**Hand-over: gantry optical measuring machine for flat work**

I visited a display plant. They inspect panel glass, die-cut films and circuit boards under bench microscopes, which cover a hand's width at a time. They want a gantry machine with a camera that measures a whole sheet in one setting. Other plants would buy it too: plan for 60 a year.

**Work**
- Sheets up to 950 x 850 mm lie flat, whole. Work and carrier stand up to 60 mm high and weigh up to 50 kg, spread.
- Films lie under the plant's own hold-down glass, 550 x 905 x 4 mm.
- Outlines are judged in light from below, surfaces in light from above.

**Measuring**
- Field 900 x 700 mm, counted from the edge that locates the work.
- Length, width and focus height read in 0.001 mm steps. Error over the field at most 0.01 mm after calibration.
- The table sinks at most 0.1 mm under the full spread load.
- The picture shows 8 mm of work, and 1.6 mm close up, without changing optics. Their cameras are half-inch, C mount.
- The head has 0.5 kg in hand for an added probe.
- Travel across the sheet at 150 mm/s or more.

**Place**
- Clean room, 20 ± 1 °C, no compressed air.
- Machine within 1.6 x 1.6 m and 1.5 m high, for the door. With the operator's place beside it, within a 2.6 m bay.
- 1,400 kg at most with everything, for the lift. It is rolled into place.
- The operator sits; work surface 700 to 900 mm over the floor. An emergency stop must be in reach from the seat.
- 220 V, 50 Hz, single phase, 900 W.

**Money**
- Works cost near €25,000. Above that they stay with microscopes.

The designer's answer:

### What 0.01 mm over a whole sheet asks for

The field is 900 x 700 mm. I add 50 mm at each side for sheets that lie askew, so the carriage travels 1,000 mm. The bridge travels 825 mm, of which 804 mm lie behind the work stop.

The load cases are:
- 490 N of work on the table
- about 14.5 kg of carriage, head and probe on the beam (142 N)
- about 131 kg of moving bridge in all, brought to 200 mm/s in 0.1 s

### What should move, and on what

| Choice | Alternative at the brief's limits | Taken |
|---|---|---|
| Moving part | Sheet under a fixed gantry: 850 + 700 + two 60 mm covers = 1,670 mm, too long | Bridge over a fixed table, cabinet 1,383 mm deep |
| Bridge | Portal on deck-level rails: a drive at each side and another for the lower light | Ring closed under the table, one central screw |
| Guides and drives | Air bearings and linear motors: no air on site, and too dear | Profile rails, ball screws |
| Bed | Granite 200 mm thick: 641 x 70/130 = 345 kg more, over the mass limit | Granite 130 mm thick |
| Light from below | Panel under all the glass: 14 W x 1,006/38 = 370 W | 14 W tube that travels with the lens |

The lack of air settles the guides, cost the drives. The bed stands on three pads, so an uneven floor can't twist it.

### A ring through two deck slots

The uprights pass through 26 mm slots and bolt to a steel cross member below the glass. Their clear span follows from the carriage: 1,000 travel + 156 saddle + 2 x 41 for overrun, buffer and buffer block = 1,238 mm.

The lens hangs 242 mm ahead of the beam's centre, so twist matters more than sag. A closed steel tube, 200 x 80 x 8, has J = 4 x (192 x 72)² x 8 / 528 = 11.6 million mm⁴, about 11 million once the rail seats are cut. With the carriage at mid-span it turns 142 x 242 x 1,238 / (4GJ) = 12 µrad, or 1.4 µm at the glass. An open channel of the same outline is about 200 times softer in free twist. Sag lies between 1.5 µm with built-in ends and 6 µm with pinned ends.

Beam and cross member are both steel. One of them in aluminium would splay the uprights by 1,238 mm x 11 µm/m = 14 µm per degree.

### Thrust and screw speed

| Axis | Guides | Screw | Needed | Rated thrust |
|---|---|---|---|---|
| Bridge | two size 20 rails, 1,100 apart | 20 x 10 | (131 + 47 kg of screw inertia) x 2 m/s² = 360 N, plus motor rotor and wiper drag | 680 N |
| Carriage | two size 15 rails, 160 apart | 16 x 10 | (14.5 + 20) x 2 = 69 N, plus rotor and drag | 340 N |
| Focus | crossed rollers, 160 long | 12 x 4 | 3.5 kg = 34 N | 130 N |

The carriage screw sets the speed, not its motor. With a 13 mm root and 1,097 mm between supports it may turn at 15.1 x 10⁷ x 13 / 1,097² = 1,630 rpm. 200 mm/s takes 1,200 rpm.

Only focus can fall. Its motor has a 0.29 N m brake; the slide's weight asks 34 x 4 / 2π = 22 N mm.

### Glass that stays in focus

The table glass is 1,006 x 1,106 x 25 mm. It lies on twelve jacks along all four edges, so it can be levelled by focus readings. As a plate held at its edges it bends 0.023 mm under 490 N; 20 mm glass would bend 0.045 mm. With the frame's share I estimate 0.07 mm.

The frame is 60 mm deep because the lamp holders pass 3 mm below it. A sliding acetal stop bridges from the front rail to the glass. Its square nose presses on the glass, so no film slips under.

### The head

A 0.7 to 4.5 x zoom lens on a 6.4 mm wide sensor shows 9.1 to 1.4 mm. A stepper turns its ring through 62 and 20 teeth. The focus range is 80 mm, enough for all that passes under the beam. A ring light clamps to the lens nose. A laser pointer, aimed at the top of the hold-down glass, shows where the camera looks.

### Making sixty a year

Sixty machines pay for no moulds or castings.

| Pieces | Material | Process and what it asks |
|---|---|---|
| Stand, desk feet | mild steel S235 tube | sawn, welded; vents in closed tubes |
| Table frame, cross member | S235 bright flat | sawn, drilled in jigs, the cross member also ground; one drawing serves both sides of the table |
| Beam | S235 tube and end plates | welded, milled, stress-relieved; rail seats, shoulders and scale face ground in one holding |
| Uprights, housings, saddle, head | aluminium 6061-T6 | milled, anodised; bearing seats bored in line |
| Covers, desk | steel DC01, mostly 1.5 mm | laser-cut, bent, powder-coated; lips for stiffness |
| Chain trays, tow arms | galvanised DX51D | laser-cut, bent |
| Front rail, table strips | aluminium 6063-T6 | extruded, sawn |
| Zoom gears | acetal, brass C360 | turned, hobbed |

Granite, glass, rails, screws, motors, scales, lens and electrics are bought, except for three small circuit boards.

### Leads and stopping

Fifteen leads run through a chain beside the bed and eight through one in the beam. Power leads lie in the outer layer at 81.5 mm radius, eight diameters of the thickest. A shelf parts them from signal leads. The far upright's groove is open to the outside, so leads go in with their plugs on.

The stop button beside the desk lies 1.2 m from whoever loads sheets at the other front corner, so a second one stands there, in series with the first. Either has the controller brake all axes. Then the relay opens the drives' safe torque off and both contactors.

### Putting it together, and getting back in

1. Stand, electrics, bed.
2. Bridge rails and screw; shoes and cross member, squared and dowelled.
3. Portal, built on a bench and lowered onto the cross member.
4. Carriage screw, table frame, glass.
5. Head, covers, console; calibration.

The carriage screw lifts out with the portal standing, and its motor comes out through a hatch in the upright. The lamp comes out at the front once the end cover is off. The bridge screw is reached only with the 70 kg glass out. I accept that for a central drive, but nobody may lift such a pane by hand: it needs a lifting frame with hand-pumped suction cups, hung from a hoist. How that draws the glass out from under the parked bridge has to be worked out.

### Against the brief

| Target | Verdict |
|---|---|
| Sheet 950 x 850 | met: glass 1,106 wide, 992 behind the stop |
| Height 60 | met: 76 under the lowest screw heads |
| Field 900 x 700 | met: 1,000 x 804 |
| Hold-down glass | met: 550 x 905 lies whole on the 992 x 1,106 of glass behind the stop |
| Light from below and above | met: travelling tube and ring light |
| 0.001 mm steps | met: 0.5 µm scales on all three axes |
| Error 0.01 mm | to be tested: one degree alone grows a glass scale by 0.9 m x 8 µm/m = 7 µm, and the model has no temperature sensors yet; they must be added at scales and work, with a correction in the software |
| Table sinks 0.1 mm | to be tested: 0.07 estimated for spread load; about 0.125 if all 50 kg stand in the middle |
| Picture 8 and 1.6 mm, C mount | met: 9.1 and 1.4 mm |
| Probe 0.5 kg | met: counted in the thrusts above |
| 150 mm/s | met: 200 |
| Clean room | to be tested: the beam's slots are open above the work, and the plant has yet to name the room's class |
| 1.6 x 1.6 x 1.5 m | met: 1,418 x 1,383 x 1,340 mm over screw heads |
| Bay 2.6 m | met: 2.34 m |
| 1,400 kg, rolled in | met on paper: 1,085 kg budgeted, and a fuller sum comes near 1,220; four 500 kg castors |
| Surface 700 to 900 | met: 800 |
| Stop in reach | met: on the deck corner beside the desk, about 0.4 m from the keyboard's middle |
| 220 V, 900 W | met on paper: 245 W at the motor shafts at rated thrust and full speed, about 250 W for the rest, before losses |
| €25,000 | not costed: bought parts and shop hours have to be priced before release; rails and screws, sawn stock, bent sheet and a single bridge drive serve it |

Weak spots:
- The bridge's scale lies near the middle, up to about 600 mm from the lens. One arc second of yaw costs 2.9 µm there, and the guide blocks stand only 240 mm apart. The error map must take this out.
- With focus at the glass, the pointer hangs 49 mm over it. The head must rise before it crosses 60 mm work.
- The beam passes 16 mm over 60 mm work with 680 N behind it, 2,030 N at the motor's peak, and nothing keeps a hand out of its way. The table's open sides need light curtains that stop the axes in time; their distance and price have to be worked out.

Guarding of the beam and safe lifting of the glass are missed: the model that follows has neither the curtains nor the lifting frame. The curtains hold up its release; the lifting frame must be there before the first pane is handled.

design.py (build123d, millimetres) builds the pieces and their assembly, and ends with product, the parts list, where each made piece names the folder of its shop programs. Part 1 of 5:

FILE: design.py
"""Gantry optical measuring machine: a fixed glass table on granite, a moving bridge, a carriage, a focus slide and a zoom lens.
The machine's front is +x. Its Y axis (bridge) runs along x, its X axis (carriage) along y."""
import math
from collections import defaultdict, namedtuple
from functools import cache

from build123d import *


# ================================================================ sizes
SIDES = (-1, 1)
UP, DOWN, FORE, AFT, FAR, NEAR = (0, 0, 1), (0, 0, -1), (1, 0, 0), (-1, 0, 0), (0, 1, 0), (0, -1, 0)
SHEET, PLATE, EDGE_R, LIP, SEAM, LEAD_IN, GRIND = 1.5, 3, 8, 12, 1, 0.5, 0.25
PITCH = {2.5: 0.45, 3: 0.5, 4: 0.7, 5: 0.8, 6: 1, 8: 1.25, 12: 1.75, 20: 2.5}
CLEARANCE = {2.5: 2.9, 3: 3.4, 4: 4.5, 5: 5.5, 6: 6.6, 8: 9}
COUNTERBORE = {2.5: 5, 3: 6, 4: 8, 5: 10, 6: 11, 8: 14}
DRILL_POINT = 140

Y_TRAVEL, X_TRAVEL, Z_TRAVEL, ZOOM_TURN, OVERRUN = 825, 1000, 80, 180, 2
BRIDGE_X, HEAD_Y, LENS_AHEAD = -244, 227, 238
Y_RANGE = (-355, Y_TRAVEL - 355)  # leaves a finger 30 at the front of the deck slots, and 40 at the stays behind
X_RANGE = (-X_TRAVEL / 2 - HEAD_Y, X_TRAVEL / 2 - HEAD_Y)
Z_RANGE = (-2, Z_TRAVEL - 2)  # focuses on all that passes under the beam
Y_MID = BRIDGE_X + sum(Y_RANGE) / 2

# Cabinet and bed
DECK, FRONT, CABINET_W, END_COVER_W = 800, 560, 1413, 60
BED_L, BED_W, BED_T, BED_TOP, BED_STEP, SPACER = 1350, 1200, 130, 650, 3, 15
BED_Z, Y_SEAT = BED_TOP - BED_T, BED_TOP - BED_STEP
CABINET_L, CHANNEL = BED_L + 2 * (SPACER + SHEET), (CABINET_W - BED_W) / 2 - SHEET  # the far channel beside the bed takes the cable chain
BED_X, APRON_Z = FRONT - CABINET_L / 2, BED_Z - SPACER - SHEET
SIDE_COVER_L = CABINET_L - 2 * (END_COVER_W + SEAM)
SLOT_IN, SLOT_OUT, SLOT_END = 614, 640, 362
BUTTON_X, BUTTON_Y, BUTTON_HOLE = 437, 604, 22.3  # 22 mm panel hole to IEC 60947-5-1
APRON_ROWS, APRON_PITCH, APRON_STUD = (540, 585), 1220, (290, 565)
BRACKET_EAR, BRACKET_SCREW, BRACKET_H = 30, 20, 65
DUCT_AT, DUCT_L, DUCT_W = (225, -120), 90, 30  # cable way through the bed

# Stand
STAND_L, STAND_W, STAND_TOP, TUBE, TUBE_WALL, TUBE_R = 1000, 1120, 500, 80, 5, 10
LEG_X, LEG_Y, LEG_Z, LOW_TUBE_Z = (STAND_L - TUBE) / 2, (STAND_W - TUBE) / 2, 110, 170
LEG_L = STAND_TOP - TUBE - LEG_Z
FOOT_PLATE_T, CASTOR_IN, CASTOR_W, VENT_D = 12, 115, 40, 5
PADS, PAD = ((LEG_X, -400), (LEG_X, 400), (-LEG_X, 0)), (44, 120, BED_TOP - BED_T - STAND_TOP)
TILT_STOP_Y, TILT_GAP, PEG_ROOM = 480, 1.5, 4
PANEL_Z, PANEL_ROWS = (122, STAND_TOP + 2), (150, 390)
PORT_Z, FAN_Y, FAN_PITCH, FAN_T, INLET_Y = 320, -250, 105, 25, -60
GLAND_Y, GLAND_THREAD, GLAND_HOLE, DESK_LEADS = 360, 40, 40.5, (6, 6, 7, 4, 7)  # M40 x 1.5 to EN 62444
STUD_L, STUD_FLANGE, LUG_T, LUG_L, SHIM = 10, 0.8, 1, 15, 0.8
CHASSIS_L, CHASSIS_W, CHASSIS_T = 960, 800, 4
CHASSIS_Z = LOW_TUBE_Z + TUBE / 2 + CHASSIS_T
Unit = namedtuple("Unit", "size spots")
DRIVES = Unit((160, 50, 150), ((-100, 160), (-100, 230), (-100, 300)))
CONTROLLER = Unit((260, 130, 45), ((200, 270),))
SUPPLY_24, SUPPLY_12 = Unit((160, 97, 30), ((-100, 30),)), Unit((100, 82, 30), ((140, 60),))
FILTER, COMPUTER = Unit((85, 55, 40), ((-340, -120),)), Unit((400, 300, 130), ((60, -220),))
EAR, DIN_AT, DIN_L = 8, (-340, 170), 310
BREAKER_Y, CONTACTOR_Y, RELAY_Y, TERMINALS_Y = -110, (-65, -18), 22, 82
BOARD_AT, BOARD_L, BOARD_W, BOARD_T, BOARD_HOLES = (340, 60), 100, 70, 1.6, (88, 58)
BOARD_SOCKETS = ((-42, 0), (-10, -27), (42, 0), (22, -27))  # supply, controller, head, back light

# Table
GLASS_L, GLASS_W, TABLE_X, GLASS_GAP = 1006, 1106, -46, 2
GLASS_T = 25
STRIP_W, CROSS_STRIP_W, STRIP_T = 25, 40, 3
OPENING_L, OPENING_W = GLASS_L + 2 * GLASS_GAP, GLASS_W + 2 * GLASS_GAP
FRAME_X, FRAME_Y = OPENING_L / 2 + CROSS_STRIP_W, OPENING_W / 2 + STRIP_W
BEARER_L, BEARER_H, BEARER_STEP, POST_D, POST_PITCH = 1340, 60, 20, 25, 1300
BEARER_Y, BEARER_TOP = FRAME_Y - STRIP_W / 2, DECK - STRIP_T
BEARER_MID, POST_H = BEARER_TOP - BEARER_H / 2, BEARER_TOP - BEARER_H - Y_SEAT
LEDGE_L, LEDGE_W, LEDGE_H, JACK_PITCH, JACK_RISE, JACK_THREAD, SIDE_THREAD = 970, 15, 30, 300, 3, 12, 15
STAY_X, STAY_L = (620, 662), CABINET_W / 2 - SHEET - FRAME_Y
REAR_DECK_X, REAR_DECK_Z, REAR_DECK_Y, REAR_DECK_T = (FRONT - CABINET_L, TABLE_X - FRAME_X), (729, 775), OPENING_W / 2, 2  # it falls away behind the glass
REAR_SLOPE = math.degrees(math.atan2(REAR_DECK_Z[1] - REAR_DECK_Z[0], REAR_DECK_X[1] - REAR_DECK_X[0]))
FENCE_X, FENCE_L, FENCE_W, FENCE_H, FENCE_SLOT, FENCE_SCREW_Y = 489, 1136, 60, 15, 15, 548
STOP_Y, STOP_X, STOP_W, STOP_H, STOP_R = -97, (-31, 19), 24, 18, 3
STOP_HEEL, STOP_TAIL, STOP_RELIEF, SLOT_W, KEYWAY = FENCE_SLOT - FENCE_W / 2 - 0.3, 7, 0.5, 6.2, 3
WORK_X, WORK_Y, WORK_T, WORK_BORDER, WORK_BAR = (-50, 380), (-250, 275), 0.5, (26, 44), 10
HOLD_DOWN_X, HOLD_DOWN_Y, HOLD_DOWN_T = (-108, 442), (-425, 480), 4

# Bridge; x counts from the middle of the beam
SPAN, UPRIGHT_W, UPRIGHT_T, UPRIGHT_Z, UPRIGHT_CHAMFER = 1238, 212, 16, (705, 1222), 23
BEAM_W, BEAM_Z, RAIL_SEAT = 208, (880, 960), 958
CORE_W, CORE_WALL, CORE_R, END_STOCK, END_R = 200, 8, 12, 20, 18  # steel tube and its end plates
CORE_X, END_T = (CORE_W - BEAM_W) / 2, END_STOCK - 2 * GRIND
CORE_L, CORE_FACE = SPAN - 2 * END_T, CORE_X + CORE_W / 2 - 2 * GRIND
BEAM_BOLT_X, BEAM_BOLT_Z, TOP_BOLT, TOP_SCREW_X = 96, (901, 950), (73, 1189), (-93, 56)
LOWER_EDGE, LOWER_SLOT, UPPER_SLOT = 885, (975, 1004), (1158, 1180)
GUARD_L, GUARD_Z = 1160, (934, 984)  # leaves 20 of the lower slot open; the buffers lie 145 behind it
BEAM_FACE = BEAM_W / 2 + SHEET
ANGLE_X, ANGLE_L, ANGLE_W, ANGLE_H, ANGLE_T = -9, 182, 25, 40, 5
CROSS_W, CROSS_STOCK, SHOE_TOP, FOOT_REBATE = 140, 25, 708, 3
CROSS_L, CROSS_Z, CROSS_MID = SPAN + 2 * FOOT_REBATE, (SHOE_TOP, SHOE_TOP + CROSS_STOCK - 2 * GRIND), SHOE_TOP + 12
SHOE_X, SHOE_L, SHOE_W, SHOE_LIP = BED_X - Y_MID, 320, 56, 5  # the shoes reach forward under the head
PIN_D, PIN_L, PIN_PROUD, PIN_Z = 6, 20, 8, sum(BEAM_BOLT_Z) / 2
PIN_SLOT_L, PIN_SLOT_R, PIN_SLOT_DEPTH = 9, 2.5, PIN_PROUD + 2  # the beam's front dowel stands in a slot
PIN_SLOT = [(BEAM_BOLT_X + i * PIN_SLOT_L / 2, 0, PIN_Z - UPRIGHT_Z[0] + i * PIN_D / 2) for i in SIDES]
GROOVE_X, GROOVE_Z, GROOVE_DEPTH, POCKET_R = (-87, -15), (745, 1000), 11, 7  # open to the outside, so that leads are laid in with their plugs on
WINDOW_Z, HATCH_X, HATCH_Z = (985, 1115), (-40, 33), (1049, 1115)  # the X motor goes in through the hatch
GROOVE_COVER_X, GROOVE_COVER_Z = (-104, 48), (780, 1127)
LAMP_L, LAMP_D, LAMP_Z, REFLECTOR_L, REFLECTOR_T, HOLDER_H, HOLDER_T, ARM_X, ARM_T = 1149, 16, 725, 1190, 1, 15, 16, (130, 175), 6  # T5 tube, G5 caps

# Guides, screws and motors, to catalogue sizes
Guide = namedtuple("Guide", "w h length holes gauge block_l block_w block_h grid spacing")
Y_GUIDE = Guide(20, 17.5, 1180, 20, 1100, 77.5, 44, 30, (36, 32), 240)
X_GUIDE = Guide(15, 15, 1190, 20, 160, 61.4, 34, 28, (26, 26), 100)
RAIL_PITCH, RUN, BLOCK_CAPS = 60, 0.05, 22
NUT_FLOAT, NIP = 0.5, 0.1  # a ball nut finds its place before it is screwed tight; a bearing pair stands proud, so that its cap preloads it
Nut = namedtuple("Nut", "d lead body length flange flats t circle angle")
Y_NUT, X_NUT, Z_NUT = Nut(20, 10, 36, 54, 58, 44, 10, 47, 45), Nut(16, 10, 28, 47, 48, 40, 10, 38, 45), Nut(12, 4, 22, 35, 42, 30, 8, 32, 30)
Y_PAIR, X_PAIR, Z_PAIR = (15, 32, 18), (12, 32, 20), (8, 22, 14)
Y_TAIL, X_TAIL, Z_TAIL = (15, 32, 9), (12, 32, 10), (8, 16, 5)
Motor = namedtuple("Motor", "square length spigot circle shaft reach flange")
Y_MOTOR, X_MOTOR, Z_MOTOR = Motor(60, 98, 50, 70, 14, 30, 7), Motor(60, 68, 50, 70, 14, 30, 7), Motor(40, 95, 30, 46, 8, 25, 5)
HOUSING_W, HOUSING_H, HOUSING_L, HOUSING_SEAT, HOUSING_BAY, BAY_W, BAY_R, BAY_FLOOR = 70, 62, 86, 20, (25, 74), 38, 9, -19
CAP_D, CAP_T, CAP_BORE, CAP_CIRCLE, LOCKNUT_L, COUPLING_Z, SCREW_END, SCREW_END_D = 54, 6, 27, 43, 12, (35, 70), 50, 10
AXIS_H, HOUSING_PITCH = HOUSING_H / 2, 54
Y_DRIVE_X, Y_TAIL_X, Y_NUT_X, TAIL_T = 330, -695, (-15, 25), 20
X_DRIVE_Y, SHELF_Z, X_NUT_Y, X_NUT_T, X_NUT_W = 478, (1026, 1051), -80, 30, 64  # a finger has 25 between shelf and saddle
X_AXIS_Z = SHELF_Z[1] + AXIS_H
BUFFER_D, BUFFER_L, Z_BUFFER_D, Z_BUFFER_L = 25, 20, 15, 15  # they can give 12 in X, 16 in Y and 8 in Z before metal meets or a block leaves its rail
Y_BUFFER_Y, Y_BUFFER_Z, Y_BUFFER_BLOCK, X_BUFFER_X, X_BUFFER_BLOCK = 11, 693, (30, 40, 60), -53, ((-96, -40), 19)
SWITCH, TRIP = (28, 12, 10), OVERRUN / 2  # a switch trips between the end of travel and the buffer
Z_TRIP = TRIP + 2.5  # a focus switch lies so close to its plate that it senses the edge ahead of its own middle

# Scales: housing thickness and height, end blocks, read head
SCALE_T, SCALE_H, SCALE_END, X_SCALE_L, X_SCALE_Y, X_SCALE_Z = 20, 42, 20, 1124, 38, 890
SCALE_SCREW_Y, SCALE_SCREW_Z = (210, 466), 896
SLEEVE_D, SLEEVE_L = 7, 12  # the X scale stands on the beam's ground face, clear of the lower strip
READER, READER_PITCH = (70, 20, 16.5), 40
READER_MID = SCALE_H + 1 + READER[1] / 2
Y_SCALE_L, Y_SCALE_Y, Y_READER_X = 965, 80, 110
Z_SCALE, Z_SCALE_Y, Z_READER_Y, Z_READER_Z = (16, 16, 180), -76, -59, 1070

# Cable chains, with a shelf between the power leads outside and the signal leads inside
CHAIN_H, CHAIN_ROOM, CHAIN_WALL, CHAIN_SHELF, CHAIN_R, CHAIN_PITCH, CHAIN_END_T = 35, 25, 8, 1, 75, 46, 5.5
Y_CHAIN_W, X_CHAIN_W, LAYER = 73, 54, (CHAIN_ROOM + CHAIN_SHELF) / 4
TRAY_H, Y_TRAY_X, Y_TRAY_W, Y_TRAY_Z, X_TRAY_W, X_TRAY_Z = 22, (-20, 480), 100, 508, 59, 1010
Y_CHAIN_X, Y_CHAIN_Y, X_CHAIN_X, X_CHAIN_Y, TOW_W, TOW_PITCH = 65, 660, -71.5, 30, 36, 20
CHAIN_TOP = 2 * CHAIN_R + CHAIN_H + CHAIN_END_T
Y_CHAIN_END, X_CHAIN_END = BRIDGE_X - Y_MID, -HEAD_Y
Y_LOOP, X_LOOP = (Y_TRAVEL / 2 + 2 * CHAIN_PITCH + Y_CHAIN_END) / 2, (X_TRAVEL / 2 + 2 * CHAIN_PITCH + X_CHAIN_END) / 2

# Carriage
SADDLE_Z, SADDLE_W = (RAIL_SEAT + X_GUIDE.block_h, 1001), SPAN - X_TRAVEL - 2 * (X_BUFFER_BLOCK[1] + BUFFER_L + OVERRUN)
RISER_X, RISER_W, YOKE_X, YOKE_Z = (60, 75), 60, 10, (1163, 1175)

# Head; x and y count from the optical axis
HOOD_W, HOOD_FRONT, HOOD_Z, HOOD_SCREW_Z, HOOD_HOLES = 175, 48, (906, 1340), (993, 1023, 1219), ((2, 952), (-53, 952))
HOOD_EDGE = ((22, 906), (-120, 958), (-120, 983), (-128, 983), (-128, 1216), (-134, 1226), (-134, 1340))
BACK_X, BACK_W, BACK_Z, NOTCH_Y = (-126, -114), HOOD_W - 2 * SHEET, (983, 1336), 48
NOTCH_SILL = 3  # the head plate carries the leads clear of the middle strip
NOTCH_Z = (UPPER_SLOT[0] + NOTCH_SILL, UPPER_SLOT[1])
SLIDE_X, SLIDE_Y, SLIDE_Z = (-102.5, -90.5), (-66, 48), (1022, 1182)
ROLLER_Y, ROLLER_L, ROLLER_H, ROLLER_HOLES, ROLLER_PITCH, ROLLER_BOLT = 28, 160, 11, 4, 40, 6.5
TONGUE_Y, TONGUE_H, RIB_Y, SLIDE_RIB, PRELOAD_GAP = ROLLER_Y - ROLLER_H, 3, ROLLER_Y + ROLLER_H, 10, 1  # the shoulders of the ways
SLIDE_MID, Z_MID = sum(SLIDE_Z) / 2, sum(Z_RANGE) / 2
Z_SCREW_X, Z_NUT_Z, Z_TAIL_Z, Z_HEAD_Z, Z_PLATE_T = -68, (1125, 1145), (983, 1003), (1277, 1295), 5
Z_CAP_D, Z_CAP_BORE, Z_CAP_CIRCLE = 36, 18, 29
Z_SCREW_END_D = 6  # the M8 x 1 locknut passes over the pulley's seat
Z_SCREW_WAY = Z_TAIL[1] + 2  # the screw goes down through the lens clamp with its tail bearing on
BELT_CENTRES, BELT_W, PULLEY_D, PULLEY_Z, PULLEY_L = 60, 6, 18.4, Z_HEAD_Z[1] + 9, 16  # HTD 3M, 20 teeth
JUNCTION, JUNCTION_AT = (30, 32, 80), (67, 1065)
CLAMP_Z, CLAMP_W, CLAMP_NOSE, CLAMP_SLIT, LENS_D = (1040, 1065), 50, 34, 2, 35
WORKING_DISTANCE, NOSE_D, CAMERA_Z, CAMERA_H = 96, 30, 1170, 62
NOSE_GROOVE_D, NOSE_GROOVE_W, KEY_D, KEY_Z, KEY_SLOT_W, KEY_SLOT_DEPTH = 28, 4.4, 4, 907, 4.2, 6  # they hold and clock the ring light
NOSE_Z = DECK + WORKING_DISTANCE
C_MOUNT, C_PITCH, C_LENGTH = 25.4, 25.4 / 32, 4  # C mount, 1 inch x 32
ZOOM_Z, ZOOM_D, MODULE, GEAR_TEETH, PINION_TEETH, BACKLASH = (972, 1026), 44, 1, 62, 20, 0.1
GEAR_Z, GEAR_HUB_D, GEAR_HUB, GEAR_W, PINION_W, PINION_HUB_D, PINION_HUB, PINION_BORE = 1000, 57, 12, 8, 10, 16, 9, 5
GEAR_CENTRES, PINION_Z = MODULE * (GEAR_TEETH + PINION_TEETH) / 2 + 0.15, GEAR_Z + GEAR_HUB - 1
DISC_D, DISC_T, SENSOR_Y, SENSOR_T = 78, 1, -52, 5
RING_D, RING_Z, COLLAR_T, HUB_D, HUB_H, BOSS_H, SIGHT_D, LEAD_HOLE_R, LEAD_HOLE_D = 86, 888, 8, 42, 22, 3, 24, 29.5, 14
SHADE_H, SHADE_BORE, SHADE_FLOOR, SHADE_EYE, RING_BOARD_D, RING_BOARD_R = 16, 72, 1.5, 30, 70, 17
THUMB_ANGLE, FILTER_ANGLE, THUMB_Z, POINTER_R, POINTER_TILT, HOLDER_W, HOLDER_L, LASER_D, FORK_T = 50, 25, 901, 62, 45, 18, 30, 8, 2
POINTER_Z = DECK + HOLD_DOWN_T + POINTER_R / math.tan(math.radians(POINTER_TILT))

# Console
DESK_X, DESK_Y, DESK_Z, DESK_EDGE, KEYBOARD_Z, KEYBOARD_X, RUBBER_FOOT = (-425, 275), (730, 1630), 794, 30, 715, (60, 440), 8
DESK_L, DESK_W = DESK_X[1] - DESK_X[0], DESK_Y[1] - DESK_Y[0]
DESK_SIDE_L, DESK_SIDE_Y, DESK_FLANGE = DESK_L - 20, DESK_W / 2 - 10, 40
RIB_L, RIB_W, RIB_H = 750, 60, 26
SKID_L, SKID_H, SKID_WALL, SKID_R = 815, 20, 2, 3  # the desk's feet reach forward under the keyboard shelf
CONSOLE_AT, CONSOLE_L, CONSOLE_W, CONSOLE_H, CONSOLE_NOSE, SLOPE_L = (175, 965), 450, 370, 105, 73, 225
SLOPE = math.degrees(math.atan2(CONSOLE_H - CONSOLE_NOSE, SLOPE_L))
CONSOLE_SCREW, CONSOLE_FLANGE = (53, 37), 46
PANEL_BOARD_AT, PANEL_BOARD_L, PANEL_BOARD_W, PANEL_BOARD_HOLES, STANDOFF_D, STANDOFF_L = (-200, -20), 80, 60, (70, 50), 4.2, 8
PANEL_BOARD_SOCKETS = ((-33, 0), (0, -23), (0, 24))  # controller, joystick, keypad
JOYSTICK_AT, JOYSTICK_HOLE, KEYPAD_AT, KEYPAD, KEYPAD_TAIL = (-95, -65), 38, (-95, -20), (120, 270), (-95, 45)
READOUT_AT, READOUT, READOUT_TURN, READOUT_TILT = (-100, 975), (45, 290, 176), -7, 11
MONITOR_AT, MONITOR, MONITOR_LIFT, MONITOR_TURN, MONITOR_TILT = (150, 1375), (45, 355, 308), 87, -9, 14


# ================================================================ places
def facing(at, z, x=None):
    """A place whose z axis points along z."""
    return Location(Plane(origin=at, z_dir=z, x_dir=x))


def row(count, pitch):
    return [(k - (count - 1) / 2) * pitch for k in range(count)]


def grid(a, b):
    return [(i * a / 2, j * b / 2) for i in SIDES for j in SIDES]


def polar(r, *angles):
    return [(r * math.cos(math.radians(a)), r * math.sin(math.radians(a))) for a in angles]


def corners(circle, angle=45):
    return polar(circle / 2, angle, 180 - angle, 180 + angle, -angle)


def size(span):
    return span[1] - span[0]


WORLD, STAND, BRIDGE = Location(), Pos(BED_X, 0, 0), Pos(BRIDGE_X, 0, 0)
CARRIAGE = BRIDGE * Pos(0, HEAD_Y, 0)
HEAD = CARRIAGE * Pos(LENS_AHEAD, 0, 0)
HALF_TURNS = (Rot(0, 0, 0), Rot(0, 0, 180))

LEG_SPOTS = ((1, 1), (-1, 1), (-1, -1), (1, -1))
LEGS = [STAND * Pos(i * LEG_X, j * LEG_Y, LEG_Z + LEG_L / 2) * Rot(0, 0, 90 * k) for k, (i, j) in enumerate(LEG_SPOTS)]
TOP_TUBES = [STAND * facing((i * LEG_X, 0, STAND_TOP - TUBE / 2), NEAR, FORE) for i in (1, -1)]
LOW_TUBES = [STAND * facing((i * LEG_X, 0, LOW_TUBE_Z), NEAR, FORE) for i in (1, -1)]
CROSS_TUBES = [STAND * facing((0, j * LEG_Y, z), FORE, FAR) for z in (LOW_TUBE_Z, STAND_TOP - TUBE / 2) for j in (1, -1)]
FOOT_PLATES = [STAND * Pos(i * LEG_X, j * LEG_Y, LEG_Z - FOOT_PLATE_T) * Rot(0, 0, -90 * j) for i, j in LEG_SPOTS]
BED_PADS = [STAND * Pos(x, y, STAND_TOP) for x, y in PADS]
TILT_STOPS = [STAND * Pos(-LEG_X, j * TILT_STOP_Y, STAND_TOP) for j in SIDES]
FRONT_PANEL, REAR_PANEL = (STAND * turn * Pos(STAND_L / 2, 0, PORT_Z) for turn in HALF_TURNS)
SIDE_PANELS = [STAND * turn * Rot(0, 0, 90) * Pos(STAND_W / 2, 0, PORT_Z) for turn in HALF_TURNS]
FAN, INLET, GLAND = (STAND * facing((-STAND_L / 2 - t, y, PORT_Z), AFT, FAR) for y, t in ((FAN_Y, 0), (INLET_Y, SHEET), (GLAND_Y, SHEET)))
GLAND_WAYS = polar(10.5, *range(0, 360, 360 // len(DESK_LEADS)))
CHASSIS = STAND * Pos(0, 0, CHASSIS_Z)
DIN_RAIL = CHASSIS * Pos(*DIN_AT)
LIGHT_BOARD = CHASSIS * Pos(*BOARD_AT, SPACER)
BED = STAND * Pos(0, 0, BED_TOP)

TABLE = Pos(TABLE_X, 0, 0)
POSTS = [STAND * Pos(x, y, Y_SEAT) for x, y in grid(POST_PITCH, 2 * BEARER_Y)]
BEARERS = [STAND * turn * Pos(0, BEARER_Y, BEARER_MID) for turn in HALF_TURNS]
CROSS_BEARERS = [TABLE * turn * Pos(FRAME_X - CROSS_STRIP_W / 2, 0, BEARER_MID) for turn in HALF_TURNS]
LEDGES = [TABLE * Rot(0, 0, 90 * k) * Pos((OPENING_L, OPENING_W)[k % 2] / 2, 0, DECK - GLASS_T - JACK_RISE) for k in range(4)]
EDGE_STRIPS, (FRONT_STRIP, REAR_STRIP) = ([at * Pos(0, 0, (BEARER_H + STRIP_T) / 2) for at in bars] for bars in (BEARERS, CROSS_BEARERS))
REAR_DECK = Pos(REAR_DECK_X[1], 0, REAR_DECK_Z[1]) * Rot(0, -REAR_SLOPE, 0)
DECK_STRIPS = {j: STAND * Pos(0, j * FRAME_Y, DECK) for j in SIDES}
END_COVERS = [STAND * turn * Pos(CABINET_L / 2, 0, DECK) for turn in HALF_TURNS]
SIDE_COVERS = [STAND * turn * Rot(0, 0, 90) * Pos(CABINET_W / 2, 0, DECK) for turn in HALF_TURNS]
COVER_BRACKETS = [at * Pos(-SHEET, y, sum(APRON_ROWS) / 2 - DECK) for at in SIDE_COVERS for y in row(2, APRON_PITCH)]
COVER_CAPS = [at * Pos(0, j * (CABINET_W - SHEET) / 2) for at in END_COVERS for j in SIDES]
EARTH_STUDS = ([at * facing((0, -220, -40), AFT, UP) for at in (FRONT_PANEL, REAR_PANEL, *SIDE_PANELS)]
               + [at * facing((-SHEET, APRON_STUD[0], APRON_STUD[1] - DECK), AFT, UP) for at in SIDE_COVERS + END_COVERS])
EARTHED = ("Front panel-1", "Rear panel-1", "Side panel-1", "Side panel-2", "Side cover-1", "Side cover-2", "End cover-1", "Rear cover-1")
STUD_LUGS = [at * Pos(0, 0, STUD_FLANGE) for at in EARTH_STUDS]
BUTTONS = [Pos(BUTTON_X, j * BUTTON_Y, DECK) for j in (1, -1)]
FENCE = Pos(FENCE_X, 0, DECK)
STOP = FENCE * Pos(-FENCE_SLOT, STOP_Y, FENCE_H)

Y_RAILS = [STAND * Pos(0, y, Y_SEAT) for y in row(2, Y_GUIDE.gauge)]
Y_BLOCKS = [BRIDGE * Pos(SHOE_X + x, y, Y_SEAT) for x, y in grid(Y_GUIDE.spacing, Y_GUIDE.gauge)]
Y_DRIVE, Y_TAIL_AT, Y_NUT_AT = (facing((x, 0, BED_TOP + AXIS_H), FORE, FAR) for x in (Y_DRIVE_X, Y_TAIL_X, BRIDGE_X + Y_NUT_X[0]))
BUFFER_BLOCKS = [at * Pos(0, j * Y_BUFFER_Y) * turn * Pos((Y_TRAVEL + SHOE_L + Y_BUFFER_BLOCK[0]) / 2 + OVERRUN + BUFFER_L, 0) for j, at in zip(SIDES, Y_RAILS) for turn in HALF_TURNS]
Y_SWITCHES = [Y_RAILS[0] * Pos(x, Y_GUIDE.block_w / 2 + 2, BED_STEP) * Rot(0, 0, 90) for x in row(2, Y_TRAVEL + Y_GUIDE.spacing + Y_GUIDE.block_l - BLOCK_CAPS + 2 * TRIP)]
Y_SCALE, Y_READER = (Pos(x + Y_READER_X, Y_SCALE_Y, BED_TOP) for x in (Y_MID, BRIDGE_X))
Y_READER_BRACKET = Y_READER * Pos(0, READER_MID, READER[2])
Y_TRAY = Pos(Y_MID + Y_CHAIN_X, BED_W / 2, Y_TRAY_Z)
Y_CHAIN = Y_TRAY * Pos(0, Y_CHAIN_Y - BED_W / 2, SHEET)
Y_TOW = Y_CHAIN * Pos(Y_CHAIN_END + CHAIN_PITCH / 2, 0, CHAIN_TOP)
SHOES = [BRIDGE * Pos(SHOE_X, y, Y_SEAT + Y_GUIDE.block_h) for y in row(2, Y_GUIDE.gauge)]
CROSS = BRIDGE * Pos(0, 0, SHOE_TOP)
LAMP_ARMS = [CROSS * Pos(0, y) for y in row(2, Y_GUIDE.gauge)]
REFLECTOR = CROSS * Pos(LENS_AHEAD, 0, ARM_T)
LAMP = BRIDGE * facing((LENS_AHEAD, 0, LAMP_Z), FAR)
LAMP_HOLDERS = [BRIDGE * facing((LENS_AHEAD, j * LAMP_L / 2, LAMP_Z), (0, j, 0), FORE) for j in SIDES]
UPRIGHTS = {j: BRIDGE * Pos(0, j * SPAN / 2, UPRIGHT_Z[0]) for j in SIDES}
GROOVE_COVER = BRIDGE * Pos(0, SPAN / 2 + UPRIGHT_T, GROOVE_COVER_Z[0])
BEAM = BRIDGE * Pos(CORE_X, 0, BEAM_Z[1])
BEAM_ENDS = [BRIDGE * turn * Pos(0, CORE_L / 2, BEAM_Z[0]) for turn in HALF_TURNS]
GUARD = BRIDGE * Pos(CORE_FACE, 0, GUARD_Z[0])
LOWER_STRIP, MIDDLE_STRIP = BRIDGE * Pos(BEAM_FACE, 0, BEAM_Z[0] - SHEET), BRIDGE * Pos(BEAM_FACE, 0, (LOWER_SLOT[1] + UPPER_SLOT[0]) / 2)
TOP_COVER = BRIDGE * Pos(0, 0, UPRIGHT_Z[1])
COVER_ANGLES = [TOP_COVER * Pos(ANGLE_X, 0) * turn * Pos(0, -SPAN / 2, -SHEET) * facing((0, 0, 0), AFT, FAR) for turn in HALF_TURNS]

X_RAILS = [BRIDGE * Pos(CORE_X + x, 0, RAIL_SEAT) * Rot(0, 0, 90) for x in row(2, X_GUIDE.gauge)]
X_BLOCKS = [CARRIAGE * Pos(CORE_X + x, y, RAIL_SEAT) * Rot(0, 0, 90) for y, x in grid(X_GUIDE.spacing, X_GUIDE.gauge)]
X_DRIVE, X_TAIL_AT, X_NUT_AT = (BRIDGE * facing((0, y, X_AXIS_Z), FAR, AFT) for y in (X_DRIVE_Y, -SPAN / 2, HEAD_Y + X_NUT_Y))
SHELF = BRIDGE * Pos(0, X_DRIVE_Y, SHELF_Z[0])
X_BUFFER_BLOCKS = [BRIDGE * Pos(0, y, RAIL_SEAT) for y in row(2, SPAN - X_BUFFER_BLOCK[1])]
X_SWITCHES = [BEAM * Pos((X_GUIDE.block_w - X_GUIDE.gauge) / 2 + 2, y) for y in row(2, X_TRAVEL + X_GUIDE.spacing + X_GUIDE.block_l - BLOCK_CAPS + 2 * TRIP)]
X_SCALE, X_READER = (at * facing((CORE_FACE + SLEEVE_L, X_SCALE_Y, X_SCALE_Z), FORE, FAR) for at in (BRIDGE, CARRIAGE))
X_READER_BRACKET = HEAD * facing((BACK_X[1], X_SCALE_Y, X_SCALE_Z + READER_MID), FORE, FAR)
X_TRAY = BRIDGE * Pos(X_CHAIN_X, 0, X_TRAY_Z) * Rot(0, 0, -90)
X_CHAIN = X_TRAY * Pos(-X_CHAIN_Y, 0, SHEET)
X_TOW = X_CHAIN * Pos(X_CHAIN_END + CHAIN_PITCH / 2, 0, CHAIN_TOP)
SADDLE, RISER, YOKE = CARRIAGE * Pos(0, 0, SADDLE_Z[0]), CARRIAGE * Pos(sum(RISER_X) / 2, 0, SADDLE_Z[1]), CARRIAGE * Pos(0, 0, YOKE_Z[0])

BACK, SLIDE = HEAD * Pos(BACK_X[0], 0, BACK_Z[0]), HEAD * Pos(SLIDE_X[0], 0, SLIDE_Z[0])
ROLLER_X = (BACK_X[1] + SLIDE_X[0]) / 2
FIXED_WAYS, MOVING_WAYS = ([HEAD * facing((ROLLER_X, j * ROLLER_Y, z), FORE, (0, 0, j)) for j in SIDES] for z in (SLIDE_MID + Z_MID, SLIDE_MID))
Z_AXIS = HEAD * Pos(Z_SCREW_X, 0)
Z_TAIL_AT, Z_DRIVE, Z_NUT_AT = Z_AXIS * Pos(0, 0, Z_TAIL_Z[1]), Z_AXIS * Pos(0, 0, Z_HEAD_Z[1]), Z_AXIS * facing((0, 0, Z_NUT_Z[1]), DOWN, FAR)
Z_PAIR_AT = Z_AXIS * Pos(0, 0, Z_HEAD_Z[0] - NIP)
Z_MOTOR_AT = Z_DRIVE * facing((0, -BELT_CENTRES, 0), DOWN, FAR)
Y_MOTOR_AT, X_MOTOR_AT = Y_DRIVE * Pos(0, 0, HOUSING_L) * Rot(0, 0, 90), X_DRIVE * Pos(0, 0, HOUSING_L) * Rot(0, 0, -90)
SCREW_PULLEY, MOTOR_PULLEY = (Z_AXIS * Pos(0, y, PULLEY_Z) for y in (0, -BELT_CENTRES))
Z_SWITCHES = [HEAD * facing((BACK_X[1], 6 - SWITCH[0], z), FORE, FAR) for z in (SLIDE_Z[0] + Z_RANGE[0] - Z_TRIP, SLIDE_Z[1] + Z_RANGE[1] + Z_TRIP)]
Z_SCALE_AT, Z_READER = HEAD * Pos(BACK_X[1], Z_SCALE_Y, Z_READER_Z + Z_MID), HEAD * Pos(SLIDE_X[0], Z_READER_Y, Z_READER_Z)
JUNCTION_BOX = HEAD * Pos(BACK_X[1], *JUNCTION_AT)
CLAMP, LENS, CAMERA = (HEAD * Pos(0, 0, z) for z in (CLAMP_Z[0], NOSE_Z, CAMERA_Z))
ZOOM_MOTOR = CLAMP * facing((0, GEAR_CENTRES, 0), DOWN, FORE)
GEAR, PINION = HEAD * Pos(0, 0, GEAR_Z) * Rot(0, 0, 90), HEAD * Pos(0, GEAR_CENTRES, PINION_Z) * Rot(0, 0, 90 + 180 / PINION_TEETH)
DISC, SENSOR = GEAR * Pos(0, 0, -DISC_T), HEAD * Pos(0, SENSOR_Y, GEAR_Z - DISC_T / 2)
RING = HEAD * Pos(0, 0, RING_Z)
RING_BOARD = RING * facing((0, 0, -BOSS_H), DOWN, FORE)
POINTER_SIDE = HEAD * Rot(0, 0, THUMB_ANGLE + 180)
FORK, POINTER = POINTER_SIDE * Pos(POINTER_R, 0, RING_Z + COLLAR_T), POINTER_SIDE * Pos(POINTER_R, 0, POINTER_Z) * Rot(0, POINTER_TILT, 0)
HOOD = HEAD * Pos(0, 0, HOOD_Z[1])

DESK = Pos(sum(DESK_X) / 2, sum(DESK_Y) / 2, DESK_Z)
DESK_SIDES = [DESK * turn * Pos(0, DESK_SIDE_Y, -SHEET) for turn in HALF_TURNS]
DESK_FEET = [DESK * Pos((SKID_L - DESK_SIDE_L) / 2, j * (DESK_SIDE_Y - DESK_FLANGE / 2), RUBBER_FOOT + SKID_H / 2 - DESK_Z) for j in (1, -1)]
TUBE_PLUGS = [at * turn * Pos(SKID_L / 2, 0) for turn in HALF_TURNS for at in DESK_FEET]
DESK_BACK, KEYBOARD_SHELF = DESK * Pos(-DESK_SIDE_L / 2 + 10, 0, -300), Pos(sum(KEYBOARD_X) / 2, sum(DESK_Y) / 2, KEYBOARD_Z)
DESK_RIBS = ([at * Pos(x, 0, -SHEET) * Rot(0, 0, 90) for at, x in ((DESK, -120), (DESK, 120), (KEYBOARD_SHELF, 150))]
             + [DESK * facing((x, j * (DESK_SIDE_Y - SHEET), (RUBBER_FOOT + SKID_H - SHEET - DESK_Z) / 2), (0, j, 0), UP) for j in (1, -1) for x in (-260, 95)])
CONSOLE = Pos(*CONSOLE_AT, DESK_Z + RUBBER_FOOT)
CONSOLE_SIDES = [CONSOLE * Pos(0, y) for y in row(2, CONSOLE_W - SHEET)]
PANEL_BOARD = CONSOLE * Pos(*PANEL_BOARD_AT, STANDOFF_L)
PANEL = CONSOLE * Pos(0, 0, CONSOLE_NOSE) * Rot(0, SLOPE, 0)
JOYSTICK, CONSOLE_GLAND = PANEL * Pos(*JOYSTICK_AT), CONSOLE * facing((-CONSOLE_L, JOYSTICK_AT[1], 40), AFT)
RUBBER_FEET = [at * Pos(x, 0, -SKID_H / 2) for x in row(2, SKID_L - 40) for at in DESK_FEET] + [CONSOLE * Pos(x - CONSOLE_L / 2, y) for x, y in grid(CONSOLE_L - 32, CONSOLE_W - 32)]
READOUT_ON, MONITOR_ON = Pos(*READOUT_AT, DESK_Z + RUBBER_FOOT + CONSOLE_H) * Rot(0, 0, READOUT_TURN), Pos(*MONITOR_AT, DESK_Z) * Rot(0, 0, MONITOR_TURN)
READOUT_FACE, MONITOR_FACE = Pos(0, 0, 10) * Rot(0, -READOUT_TILT, 0), Pos(0, 0, MONITOR_LIFT) * Rot(0, -MONITOR_TILT, 0)


# ================================================================ fastenings
Fastening = namedtuple("Fastening", "d length grip faces copies")
STANDARDS = {"Cap screw": "ISO4762 M", "Button screw": "ISO7380 M", "Set screw": "ISO4026 M", "Dowel": "ISO2338 "}
CAP, BUTTON_HEAD, SET, DOWEL = STANDARDS
FITTED = defaultdict(list)


def fastener_name(kind, d, length):
    return f"{kind} {'' if kind == DOWEL else 'M'}{d}x{length}" if kind in STANDARDS else kind


def fastening(kind, d, length, grip, frames, way, points):
    """A pattern of like screws. Each point lies on the tapped face; the head bears grip further along way."""
    faces = [frame * facing((*p, 0)[:3], way) for frame in (frames if isinstance(frames, list) else [frames]) for p in points]
    seats = FITTED[fastener_name(kind, d, length)]
    copies = [f"{fastener_name(kind, d, length)}-{len(seats) + k + 1}" for k in range(len(faces))]
    seats += [face * Pos(0, 0, grip - length * (kind == DOWEL)) for face in faces]
    return Fastening(d, length, grip, faces, copies)


def both_ends(kind, d, length, grip, inward, points, span=SPAN):
    """The same screws at each upright, from outside or from inside."""
    return {j: fastening(kind, d, length, grip, BRIDGE, (0, -j if inward else j, 0), [(x, j * span / 2, z) for x, z in points]) for j in SIDES}


def lock_nuts(screws):
    """Nuts for through screws, whose points lie on the nuts' face."""
    return fastening(f"Lock nut M{screws.d}", screws.d, screws.length - screws.grip, 0, screws.faces, DOWN, [(0, 0)])


def shims(screws):
    """A washer behind a folded tab takes up the bends' tolerance between the uprights."""
    return fastening("Washer M4", 4, SHIM, 0, [face for j in SIDES for face in screws[j].faces], UP, [(0, 0)])


def earth_screws(frames):
    return fastening(BUTTON_HEAD, 4, 8, LUG_T, frames, UP, [(0, 0)])


# Stand and electrics
PEGS = fastening(DOWEL, 12, 24, 10, BED_PADS, UP, [(0, 0, PAD[2])])  # loose in the bed: they keep it from sliding when the machine is moved
FEET = fastening("Levelling foot", 20, 120, LEG_Z - FOOT_PLATE_T - 22, FOOT_PLATES, DOWN, [(0, 0)])
CASTORS = fastening("Castor", 12, 14, 0, FOOT_PLATES, DOWN, [(CASTOR_IN, 0)])
PANEL_SCREWS = [fastening(BUTTON_HEAD, 4, 8, SHEET, at, FORE, [(0, j * half, z - PORT_Z) for j in SIDES for z in PANEL_ROWS])
                for at, half in ((FRONT_PANEL, LEG_Y), (REAR_PANEL, LEG_Y), (SIDE_PANELS[0], LEG_X), (SIDE_PANELS[1], LEG_X))]
FAN_SCREWS = fastening(BUTTON_HEAD, 4, 35, FAN_T + SHEET, FAN * Pos(0, 0, -FAN_T), UP, grid(FAN_PITCH, FAN_PITCH))
INLET_SCREWS = fastening(BUTTON_HEAD, 3, 10, 3 + SHEET, INLET * Pos(0, 0, -SHEET), UP, [(x, 0) for x in row(2, 40)])
CHASSIS_SCREWS = fastening(BUTTON_HEAD, 4, 12, CHASSIS_T, CHASSIS, UP, [(x, y, -CHASSIS_T) for x, y in grid(2 * LEG_X, 600)])
UNIT_SCREWS = {unit: fastening(BUTTON_HEAD, 4, 8, 3, [CHASSIS * Pos(*spot) for spot in unit.spots], UP, [(x, 0) for x in row(2, unit.size[0] + 2 * EAR)])
               for unit in (DRIVES, CONTROLLER, SUPPLY_24, SUPPLY_12, FILTER, COMPUTER)}
DIN_SCREWS = fastening(BUTTON_HEAD, 4, 8, 1, DIN_RAIL, UP, [(0, y) for y in row(2, DIN_L - 24)])
EARTH_SCREW = earth_screws(CHASSIS * Pos(-390, -30))
EARTH_NUTS = [fastening("Lock nut M4", 4, STUD_L, LUG_T, at, UP, [(0, 0)]) for at in STUD_LUGS]
BOARD_SPACERS = fastening("Hex spacer", 4, 8, 0, CHASSIS * Pos(*BOARD_AT), UP, grid(*BOARD_HOLES))
BOARD_SCREWS = fastening(BUTTON_HEAD, 4, 8, BOARD_T, LIGHT_BOARD, UP, grid(*BOARD_HOLES))

# Table and covers
BRACKET_ROWS = row(2, size(APRON_ROWS))
BRACKET_SCREWS = [fastening(CAP, 5, 16, PLATE, at, FORE, [(-CHANNEL, 2 * BRACKET_SCREW, z) for z in BRACKET_ROWS]) for at in COVER_BRACKETS]
APRON_SCREWS = [fastening(BUTTON_HEAD, 4, 8, SHEET, at, FORE, [(0, 0, z) for z in BRACKET_ROWS]) for at in COVER_BRACKETS]
HEM_SPOTS = [(i * (BED_L / 2 - x), y, BED_Z) for i in SIDES for x, y in zip((18, 34, 34, 18), row(4, 380))] + [(x, y, BED_Z) for x, y in grid(680, BED_W - 36)]
HEM_SPACERS = fastening("Hex spacer", 4, 8, 0, STAND, DOWN, HEM_SPOTS)
HEM_SCREWS = fastening(BUTTON_HEAD, 4, 8, SHEET, STAND * Pos(0, 0, -SPACER), DOWN, HEM_SPOTS)
STAY_SPOTS = [(i * x, STRIP_W / 2) for i in SIDES for x in STAY_X]
STAYS = [fastening("Apron stay", 4, 8, 0, at, FAR, STAY_SPOTS) for at in BEARERS]
STAY_SCREWS = [fastening(BUTTON_HEAD, 4, 8, SHEET, at * Pos(0, STAY_L), FAR, STAY_SPOTS) for at in BEARERS]
FRAME_EARTH_SCREW = earth_screws(BEARERS[0] * facing((15 - POST_PITCH / 2, STRIP_W / 2, -17), FAR, DOWN))
POST_STUD, POST_STUD_L = 12, 18
POST_STUDS = fastening("Table post", POST_STUD, POST_STUD_L, 0, POSTS, UP, [(0, 0)])
BEARER_SCREWS = fastening(CAP, 8, 55, BEARER_H - BEARER_STEP, POSTS, UP, [(0, 0, POST_H)])
FRAME_BOLTS = [fastening(CAP, 8, 30, 16, TABLE, (0, j, 0), [(x, j * OPENING_W / 2, BEARER_MID + z) for x, z in grid(OPENING_L + CROSS_STRIP_W, 34)]) for j in SIDES]
JACK_Y = row(3, JACK_PITCH)
LEDGE_SCREWS = [fastening(CAP, 6, 20, 8, at, AFT, [(0, y + step, -LEDGE_H / 2) for y in JACK_Y for step in row(2, 50)]) for at in LEDGES]
JACKS = fastening("Jack screw", 6, 20, 20 - JACK_THREAD - JACK_RISE, LEDGES, DOWN, [(-LEDGE_W / 2, y, -JACK_THREAD) for y in JACK_Y])
SIDE_SPOTS = [(along, 20) for along in row(2, 700)]  # two nylon tips bear on each edge of the glass
SIDE_SCREWS = [fastening("Side screw", 6, 20, 20 - SIDE_THREAD - GLASS_GAP, at, FORE, [(SIDE_THREAD - width / 2, y, z) for y, z in SIDE_SPOTS])
               for width, bars in ((STRIP_W, [at * Rot(0, 0, 90) for at in BEARERS]), (CROSS_STRIP_W, CROSS_BEARERS)) for at in bars]
FENCE_SCREWS = fastening(BUTTON_HEAD, 5, 25, FENCE_H + STRIP_T, WORLD, UP, [(FENCE_X, j * FENCE_SCREW_Y, BEARER_TOP) for j in SIDES])
REAR_DECK_SCREWS = fastening(BUTTON_HEAD, 4, 8, REAR_DECK_T, CROSS_BEARERS[1], FORE, [(CROSS_STRIP_W / 2, y, 24) for y in row(4, 280)])
CHEEK_SCREWS = [fastening(BUTTON_HEAD, 4, 8, REAR_DECK_T, STAND, (0, -j, 0), [(x, j * REAR_DECK_Y, BEARER_TOP - 10) for x in (-590, -490)]) for j in SIDES]
DECK_SCREWS = [fastening(BUTTON_HEAD, 4, 8, SHEET, at, FAR, [(i * x, STRIP_W / 2, 18) for i in SIDES for x in (250, 450, 540)]) for at in BEARERS]

# Y axis
Y_RAIL_SCREWS = fastening(CAP, 5, 20, 9, Y_RAILS, UP, [(x, 0) for x in row(Y_GUIDE.holes, RAIL_PITCH)])
Y_BLOCK_SCREWS = fastening(CAP, 5, 30, 24.7, Y_BLOCKS, UP, [(x, y, Y_GUIDE.block_h) for x, y in grid(*Y_GUIDE.grid)])  # the catalogue gives M5 x 6 deep
HOUSING_SPOTS = [(x, -AXIS_H, 40 + z) for x, z in grid(HOUSING_PITCH, 40)]
Y_HOUSING_SCREWS, X_HOUSING_SCREWS = (fastening(CAP, 6, 60, 50, at, FAR, HOUSING_SPOTS) for at in (Y_DRIVE, X_DRIVE))
Y_CAP_SCREWS, X_CAP_SCREWS = (fastening(BUTTON_HEAD, 4, 12, CAP_T + NIP, at * Pos(0, 0, NIP), DOWN, corners(CAP_CIRCLE)) for at in (Y_DRIVE, X_DRIVE))
Y_MOTOR_SCREWS, X_MOTOR_SCREWS = (fastening(CAP, 4, 16, Y_MOTOR.flange, at, UP, corners(Y_MOTOR.circle)) for at in (Y_MOTOR_AT, X_MOTOR_AT))
Y_NUT_SCREWS, X_NUT_SCREWS, Z_NUT_SCREWS = (fastening(CAP, d, length, nut.t, at, DOWN, corners(nut.circle, nut.angle))
                                            for d, length, nut, at in ((6, 20, Y_NUT, Y_NUT_AT), (5, 20, X_NUT, X_NUT_AT), (4, 16, Z_NUT, Z_NUT_AT)))
TAIL_SCREWS = fastening(CAP, 6, 60, 50, Y_TAIL_AT, FAR, [(x, -AXIS_H, -TAIL_T / 2) for x in row(2, HOUSING_PITCH)])
BUFFER_BLOCK_SCREWS = fastening(CAP, 6, 60, 50, BUFFER_BLOCKS, UP, [(0, y) for y in row(2, 22)])
Y_BUFFERS = fastening("Buffer", 6, 8, 0, BUFFER_BLOCKS, AFT, [(-Y_BUFFER_BLOCK[0] / 2, 0, Y_BUFFER_Z - Y_SEAT)])
Y_SWITCH_SCREWS, X_SWITCH_SCREWS, Z_SWITCH_SCREWS = (fastening(CAP, 3, 12, 6.5, at, UP, [(12, 0), (22, 0)]) for at in (Y_SWITCHES, X_SWITCHES, Z_SWITCHES))
Y_SCALE_ENDS, X_SCALE_ENDS = ([at * Pos(x, SCALE_H / 2) for x in row(2, length - SCALE_END)] for at, length in ((Y_SCALE, Y_SCALE_L), (X_SCALE, X_SCALE_L)))
Y_SCALE_SCREWS = fastening(CAP, 4, 25, 16, Y_SCALE_ENDS, UP, [(0, 0)])
Y_READER_SCREWS, X_READER_SCREWS = (fastening(CAP, 4, grip + 9, grip, at, UP, [(x, READER_MID, READER[2]) for x in row(2, READER_PITCH)]) for grip, at in ((16, Y_READER), (PLATE, X_READER)))
Y_READER_BRACKET_SCREWS = fastening(CAP, 6, 30, 18, CROSS, UP, [(x, Y_SCALE_Y + READER_MID) for x in (40, 60)])
Y_TRAY_SCREWS = fastening(BUTTON_HEAD, 4, 8, SHEET, Y_TRAY, FAR, [(sum(Y_TRAY_X) / 2 + x, 0, CHAIN_H + 13) for x in row(3, 230)])
Y_CHAIN_SCREWS, X_CHAIN_SCREWS = (fastening(BUTTON_HEAD, 3, 6, SHEET, at, DOWN, [(CHAIN_PITCH / 2, y) for y in row(2, 24)]) for at in (Y_CHAIN, X_CHAIN))
Y_TOW_SCREWS, X_TOW_SCREWS = (fastening(BUTTON_HEAD, 4, 8, PLATE, at, UP, [(x, 0) for x in row(2, TOW_PITCH)]) for at in (Y_TOW, X_TOW))
TOW_ARM_SCREWS = fastening(CAP, 4, 12, PLATE, Y_TOW, FAR, [(x, SPAN / 2 + UPRIGHT_T - Y_CHAIN_Y, 20) for x in row(2, TOW_PITCH)])

# Bridge. On all that moves, screws go into metal with medium thread lock; earth screws and screws in plastics go in dry
SHOE_SCREWS = fastening(CAP, 8, 30, 16, LAMP_ARMS, UP, [(x, 0) for x in row(3, 60)])
# The cross member is set square to the rails with a granite square, and then reamed together with the shoes; so are the uprights' feet with it
SHOE_PINS = fastening(DOWEL, 8, 40, size(CROSS_Z), LAMP_ARMS, UP, [(x, 0) for x in row(2, 60)])
Y_BRACKET_SCREWS = fastening(CAP, 6, 30, 18, CROSS, UP, [(x + sum(Y_NUT_X) / 2, y) for x, y in grid(20, 60)])

ARM_SCREWS = fastening(CAP, 5, 16, ARM_T, LAMP_ARMS, UP, [(x, 0) for x in ARM_X])
REFLECTOR_SCREWS = fastening(BUTTON_HEAD, 3, 6, REFLECTOR_T, LAMP_ARMS, UP, [(LENS_AHEAD - 4, y, ARM_T) for y in row(2, 20)])
HOLDER_SCREWS = fastening(BUTTON_HEAD, 3, 6, REFLECTOR_T, LAMP_HOLDERS, AFT, [(-HOLDER_H, 0, z) for z in (4, 12)])
BRIDGE_EARTH_SCREW = earth_screws(BRIDGE * facing((-CROSS_W / 2, 470, CROSS_MID), AFT, FAR))
FOOT_BOLTS = both_ends(CAP, 8, 20, 7, False, [(x, CROSS_MID) for x in row(4, 40)], CROSS_L)
FOOT_PINS = both_ends(DOWEL, PIN_D, 24, UPRIGHT_T - FOOT_REBATE, False, [(x, CROSS_MID) for x in row(2, 80)], CROSS_L)
BEAM_BOLTS = both_ends(CAP, 8, 20, 7, False, [(i * BEAM_BOLT_X, z) for i in SIDES for z in BEAM_BOLT_Z] + [(0, BEAM_BOLT_Z[1])])
BEAM_PINS = [pin for i in SIDES for pin in both_ends(DOWEL, PIN_D, PIN_L, PIN_PROUD, False, [(i * BEAM_BOLT_X, PIN_Z)]).values()]
ANGLE_BOLTS = both_ends(CAP, 5, 16, 10, False, [TOP_BOLT])
ANGLE_SCREWS = both_ends(CAP, 4, 12, ANGLE_T, True, [(ANGLE_X + x, TOP_BOLT[1]) for x in row(2, 100)])
MIDDLE_SCREWS = both_ends(BUTTON_HEAD, 4, 8, SHEET + SHIM, True, [(BEAM_FACE - 36, MIDDLE_STRIP.position.Z + z) for z in row(2, 90)])
MIDDLE_SHIMS = shims(MIDDLE_SCREWS)
X_TRAY_SCREWS = fastening(CAP, 5, 60, X_TRAY_Z + SHEET - RAIL_SEAT, X_BUFFER_BLOCKS, UP, [(X_CHAIN_X + x, 0) for x in row(2, 20)])
X_BUFFERS = both_ends("Buffer", 6, 8, 0, True, [(X_BUFFER_X, sum(SADDLE_Z) / 2)], SPAN - 2 * X_BUFFER_BLOCK[1])
GROOVE_SCREWS = fastening(BUTTON_HEAD, 3, 6, SHEET, GROOVE_COVER, FAR, [(x - 8 * i, 0, z) for i, x in zip(SIDES, GROOVE_COVER_X) for z in (55, 195, 335)])
STRIP_SCREW_Y = row(4, 370)
GUARD_SCREWS = fastening(BUTTON_HEAD, 4, 8, SHEET, GUARD, FORE, [(0, y, 8) for y in STRIP_SCREW_Y])
LOWER_STRIP_SCREWS = fastening(BUTTON_HEAD, 4, 8, SHEET, LOWER_STRIP, DOWN, [(-32, y, SHEET) for y in STRIP_SCREW_Y])
COVER_TOP_SCREWS = fastening(BUTTON_HEAD, 4, 8, SHEET, TOP_COVER, UP, [(x, y, -SHEET) for x in TOP_SCREW_X for y in row(2, SPAN - 30)])
COVER_REAR_SCREWS = fastening(BUTTON_HEAD, 4, 8, SHEET, BRIDGE, AFT, [(-BEAM_W / 2, y, BEAM_Z[0] + 26) for y in STRIP_SCREW_Y])

# X axis and carriage
X_RAIL_SCREWS = fastening(CAP, 4, 16, 9.7, X_RAILS, UP, [(x, 0) for x in row(X_GUIDE.holes, RAIL_PITCH)])
X_BLOCK_SCREWS = fastening(CAP, 4, 12, 7.7, X_BLOCKS, UP, [(x, y, X_GUIDE.block_h) for x, y in grid(*X_GUIDE.grid)])  # the catalogue gives M4 x 5 deep
SHELF_BOLTS = fastening(CAP, 8, 25, 7, BRIDGE, FAR, [(x, SPAN / 2, sum(SHELF_Z) / 2) for x in (-3, 25)])
X_SCALE_SCREWS = fastening(CAP, 4, 35, 16 + SLEEVE_L, X_SCALE_ENDS, UP, [(0, 0, -SLEEVE_L)])
X_SCALE_MID_SCREWS = fastening(CAP, 3, 35, 16 + SLEEVE_L, BRIDGE, FORE, [(CORE_FACE, j * y, SCALE_SCREW_Z) for j in SIDES for y in SCALE_SCREW_Y])
SLEEVES = X_SCALE_SCREWS.faces + X_SCALE_MID_SCREWS.faces
X_BRACKET_SCREWS = fastening(CAP, 6, 60, 50, X_NUT_AT, FAR, [(x, SADDLE_Z[1] - X_AXIS_Z, X_NUT_T / 2) for x in row(2, X_NUT_W - 16)])
RISER_SCREWS = fastening(CAP, 6, 20, 8, RISER, DOWN, [(0, y) for y in row(2, 36)])
YOKE_SCREWS = fastening(CAP, 5, 16, 6, YOKE, UP, [(sum(RISER_X) / 2, y) for y in row(2, 40)])
X_ARM_SCREWS = fastening(CAP, 4, 12, PLATE, YOKE, UP, [(YOKE_X + 12, X_CHAIN_Y - CHAIN_PITCH / 2 + y, size(YOKE_Z)) for y in row(2, TOW_PITCH)])
BACK_SCREWS = fastening(CAP, 5, 16, 6, HEAD, FORE, [(BACK_X[0], j * y, z) for j in SIDES for y, z in ((34, sum(SADDLE_Z) / 2), (50, sum(SADDLE_Z) / 2), (9, sum(YOKE_Z) / 2))])
BACK_PINS = fastening(DOWEL, PIN_D, 24, size(BACK_X), HEAD, FORE, [(BACK_X[0], y, sum(SADDLE_Z) / 2) for y in row(2, 134)])  # reamed together once the tongue stands plumb
X_READER_BRACKET_SCREWS = fastening(BUTTON_HEAD, 4, 12, PLATE, X_READER_BRACKET, UP, [(x, 60) for x in (-4, 20)])

# Head
WAY_HOLES = row(ROLLER_HOLES, ROLLER_PITCH)
FIXED_WAY_SCREWS = fastening(CAP, 4, 16, 6.5, FIXED_WAYS, UP, [(x, ROLLER_BOLT, BACK_X[1] - ROLLER_X) for x in WAY_HOLES])
MOVING_WAY_SCREWS = fastening(CAP, 5, 16, 6.5, MOVING_WAYS, UP, [(x, -ROLLER_BOLT, SLIDE_X[0] - ROLLER_X) for x in WAY_HOLES])
# Three ways lie against shoulders; these press the fourth in to preload the rollers, and then its own screws are tightened
PRELOAD_SCREWS = fastening(SET, 4, 8, 8 + RIB_Y - SLIDE_Y[1], HEAD, FAR, [(ROLLER_X, SLIDE_Y[1], SLIDE_MID + z) for z in WAY_HOLES])
Z_TAIL_SCREWS, Z_HEAD_SCREWS = (fastening(CAP, 5, 16, 6, HEAD, AFT, [(BACK_X[1], y, sum(z) / 2) for y in row(2, 26)]) for z in (Z_TAIL_Z, Z_HEAD_Z))
Z_BUFFERS = [fastening("Focus buffer", 4, 6, 0, HEAD, way, [(SLIDE_X[0] + Z_BUFFER_D / 2, 0, z)]) for way, z in ((UP, Z_TAIL_Z[1]), (DOWN, Z_HEAD_Z[0]))]
Z_CAP_SCREWS = fastening(CAP, 3, 12, CAP_T + NIP, Z_PAIR_AT * Pos(0, 0, NIP), DOWN, corners(Z_CAP_CIRCLE))
Z_PLATE_SPOTS = grid(30, 36)
Z_PLATE_SCREWS = fastening(BUTTON_HEAD, 4, 12, Z_PLATE_T, Z_DRIVE, UP, Z_PLATE_SPOTS)
Z_MOTOR_SCREWS = fastening(CAP, 4, 10, Z_MOTOR.flange, Z_MOTOR_AT, UP, corners(Z_MOTOR.circle))
Z_BRACKET_SCREWS = fastening(CAP, 5, 16, 6, HEAD, AFT, [(SLIDE_X[1], y, sum(Z_NUT_Z) / 2) for y in row(2, 42)])
CLAMP_SCREWS = fastening(CAP, 5, 16, 6, HEAD, AFT, [(SLIDE_X[1], y, sum(CLAMP_Z) / 2) for y in row(2, 32)])
CLAMP_PINS = fastening(DOWEL, 4, 20, size(SLIDE_X), HEAD, AFT, [(SLIDE_X[1], 7 * j, sum(CLAMP_Z) / 2 + 7 * j) for j in SIDES])  # reamed together once the lens seat runs with the ways
PINCH_SCREW = fastening(CAP, 5, 25, 15, CLAMP, FAR, [(CLAMP_NOSE - 8, -CLAMP_SLIT / 2, size(CLAMP_Z) / 2)])
Z_SCALE_SCREWS = fastening(CAP, 3, 12, 6.5, Z_SCALE_AT, FORE, [(0, 0, z) for z in row(2, Z_SCALE[2] - 36)])
Z_READER_SCREWS = fastening(CAP, 3, 12, 7, Z_READER, FORE, [(0, 0, z) for z in row(2, 24)])
JUNCTION_SCREWS = fastening(CAP, 4, 25, 18, JUNCTION_BOX, FORE, [(0, -8, z) for z in row(2, 64)])
ZOOM_PLATE_SCREWS = fastening(BUTTON_HEAD, 4, 8, SHEET, CLAMP, DOWN, [(-30, y) for y in row(2, 34)])
ZOOM_MOTOR_SCREWS = fastening(CAP, 2.5, 4, SHEET, ZOOM_MOTOR, UP, grid(23, 23))  # NEMA 11
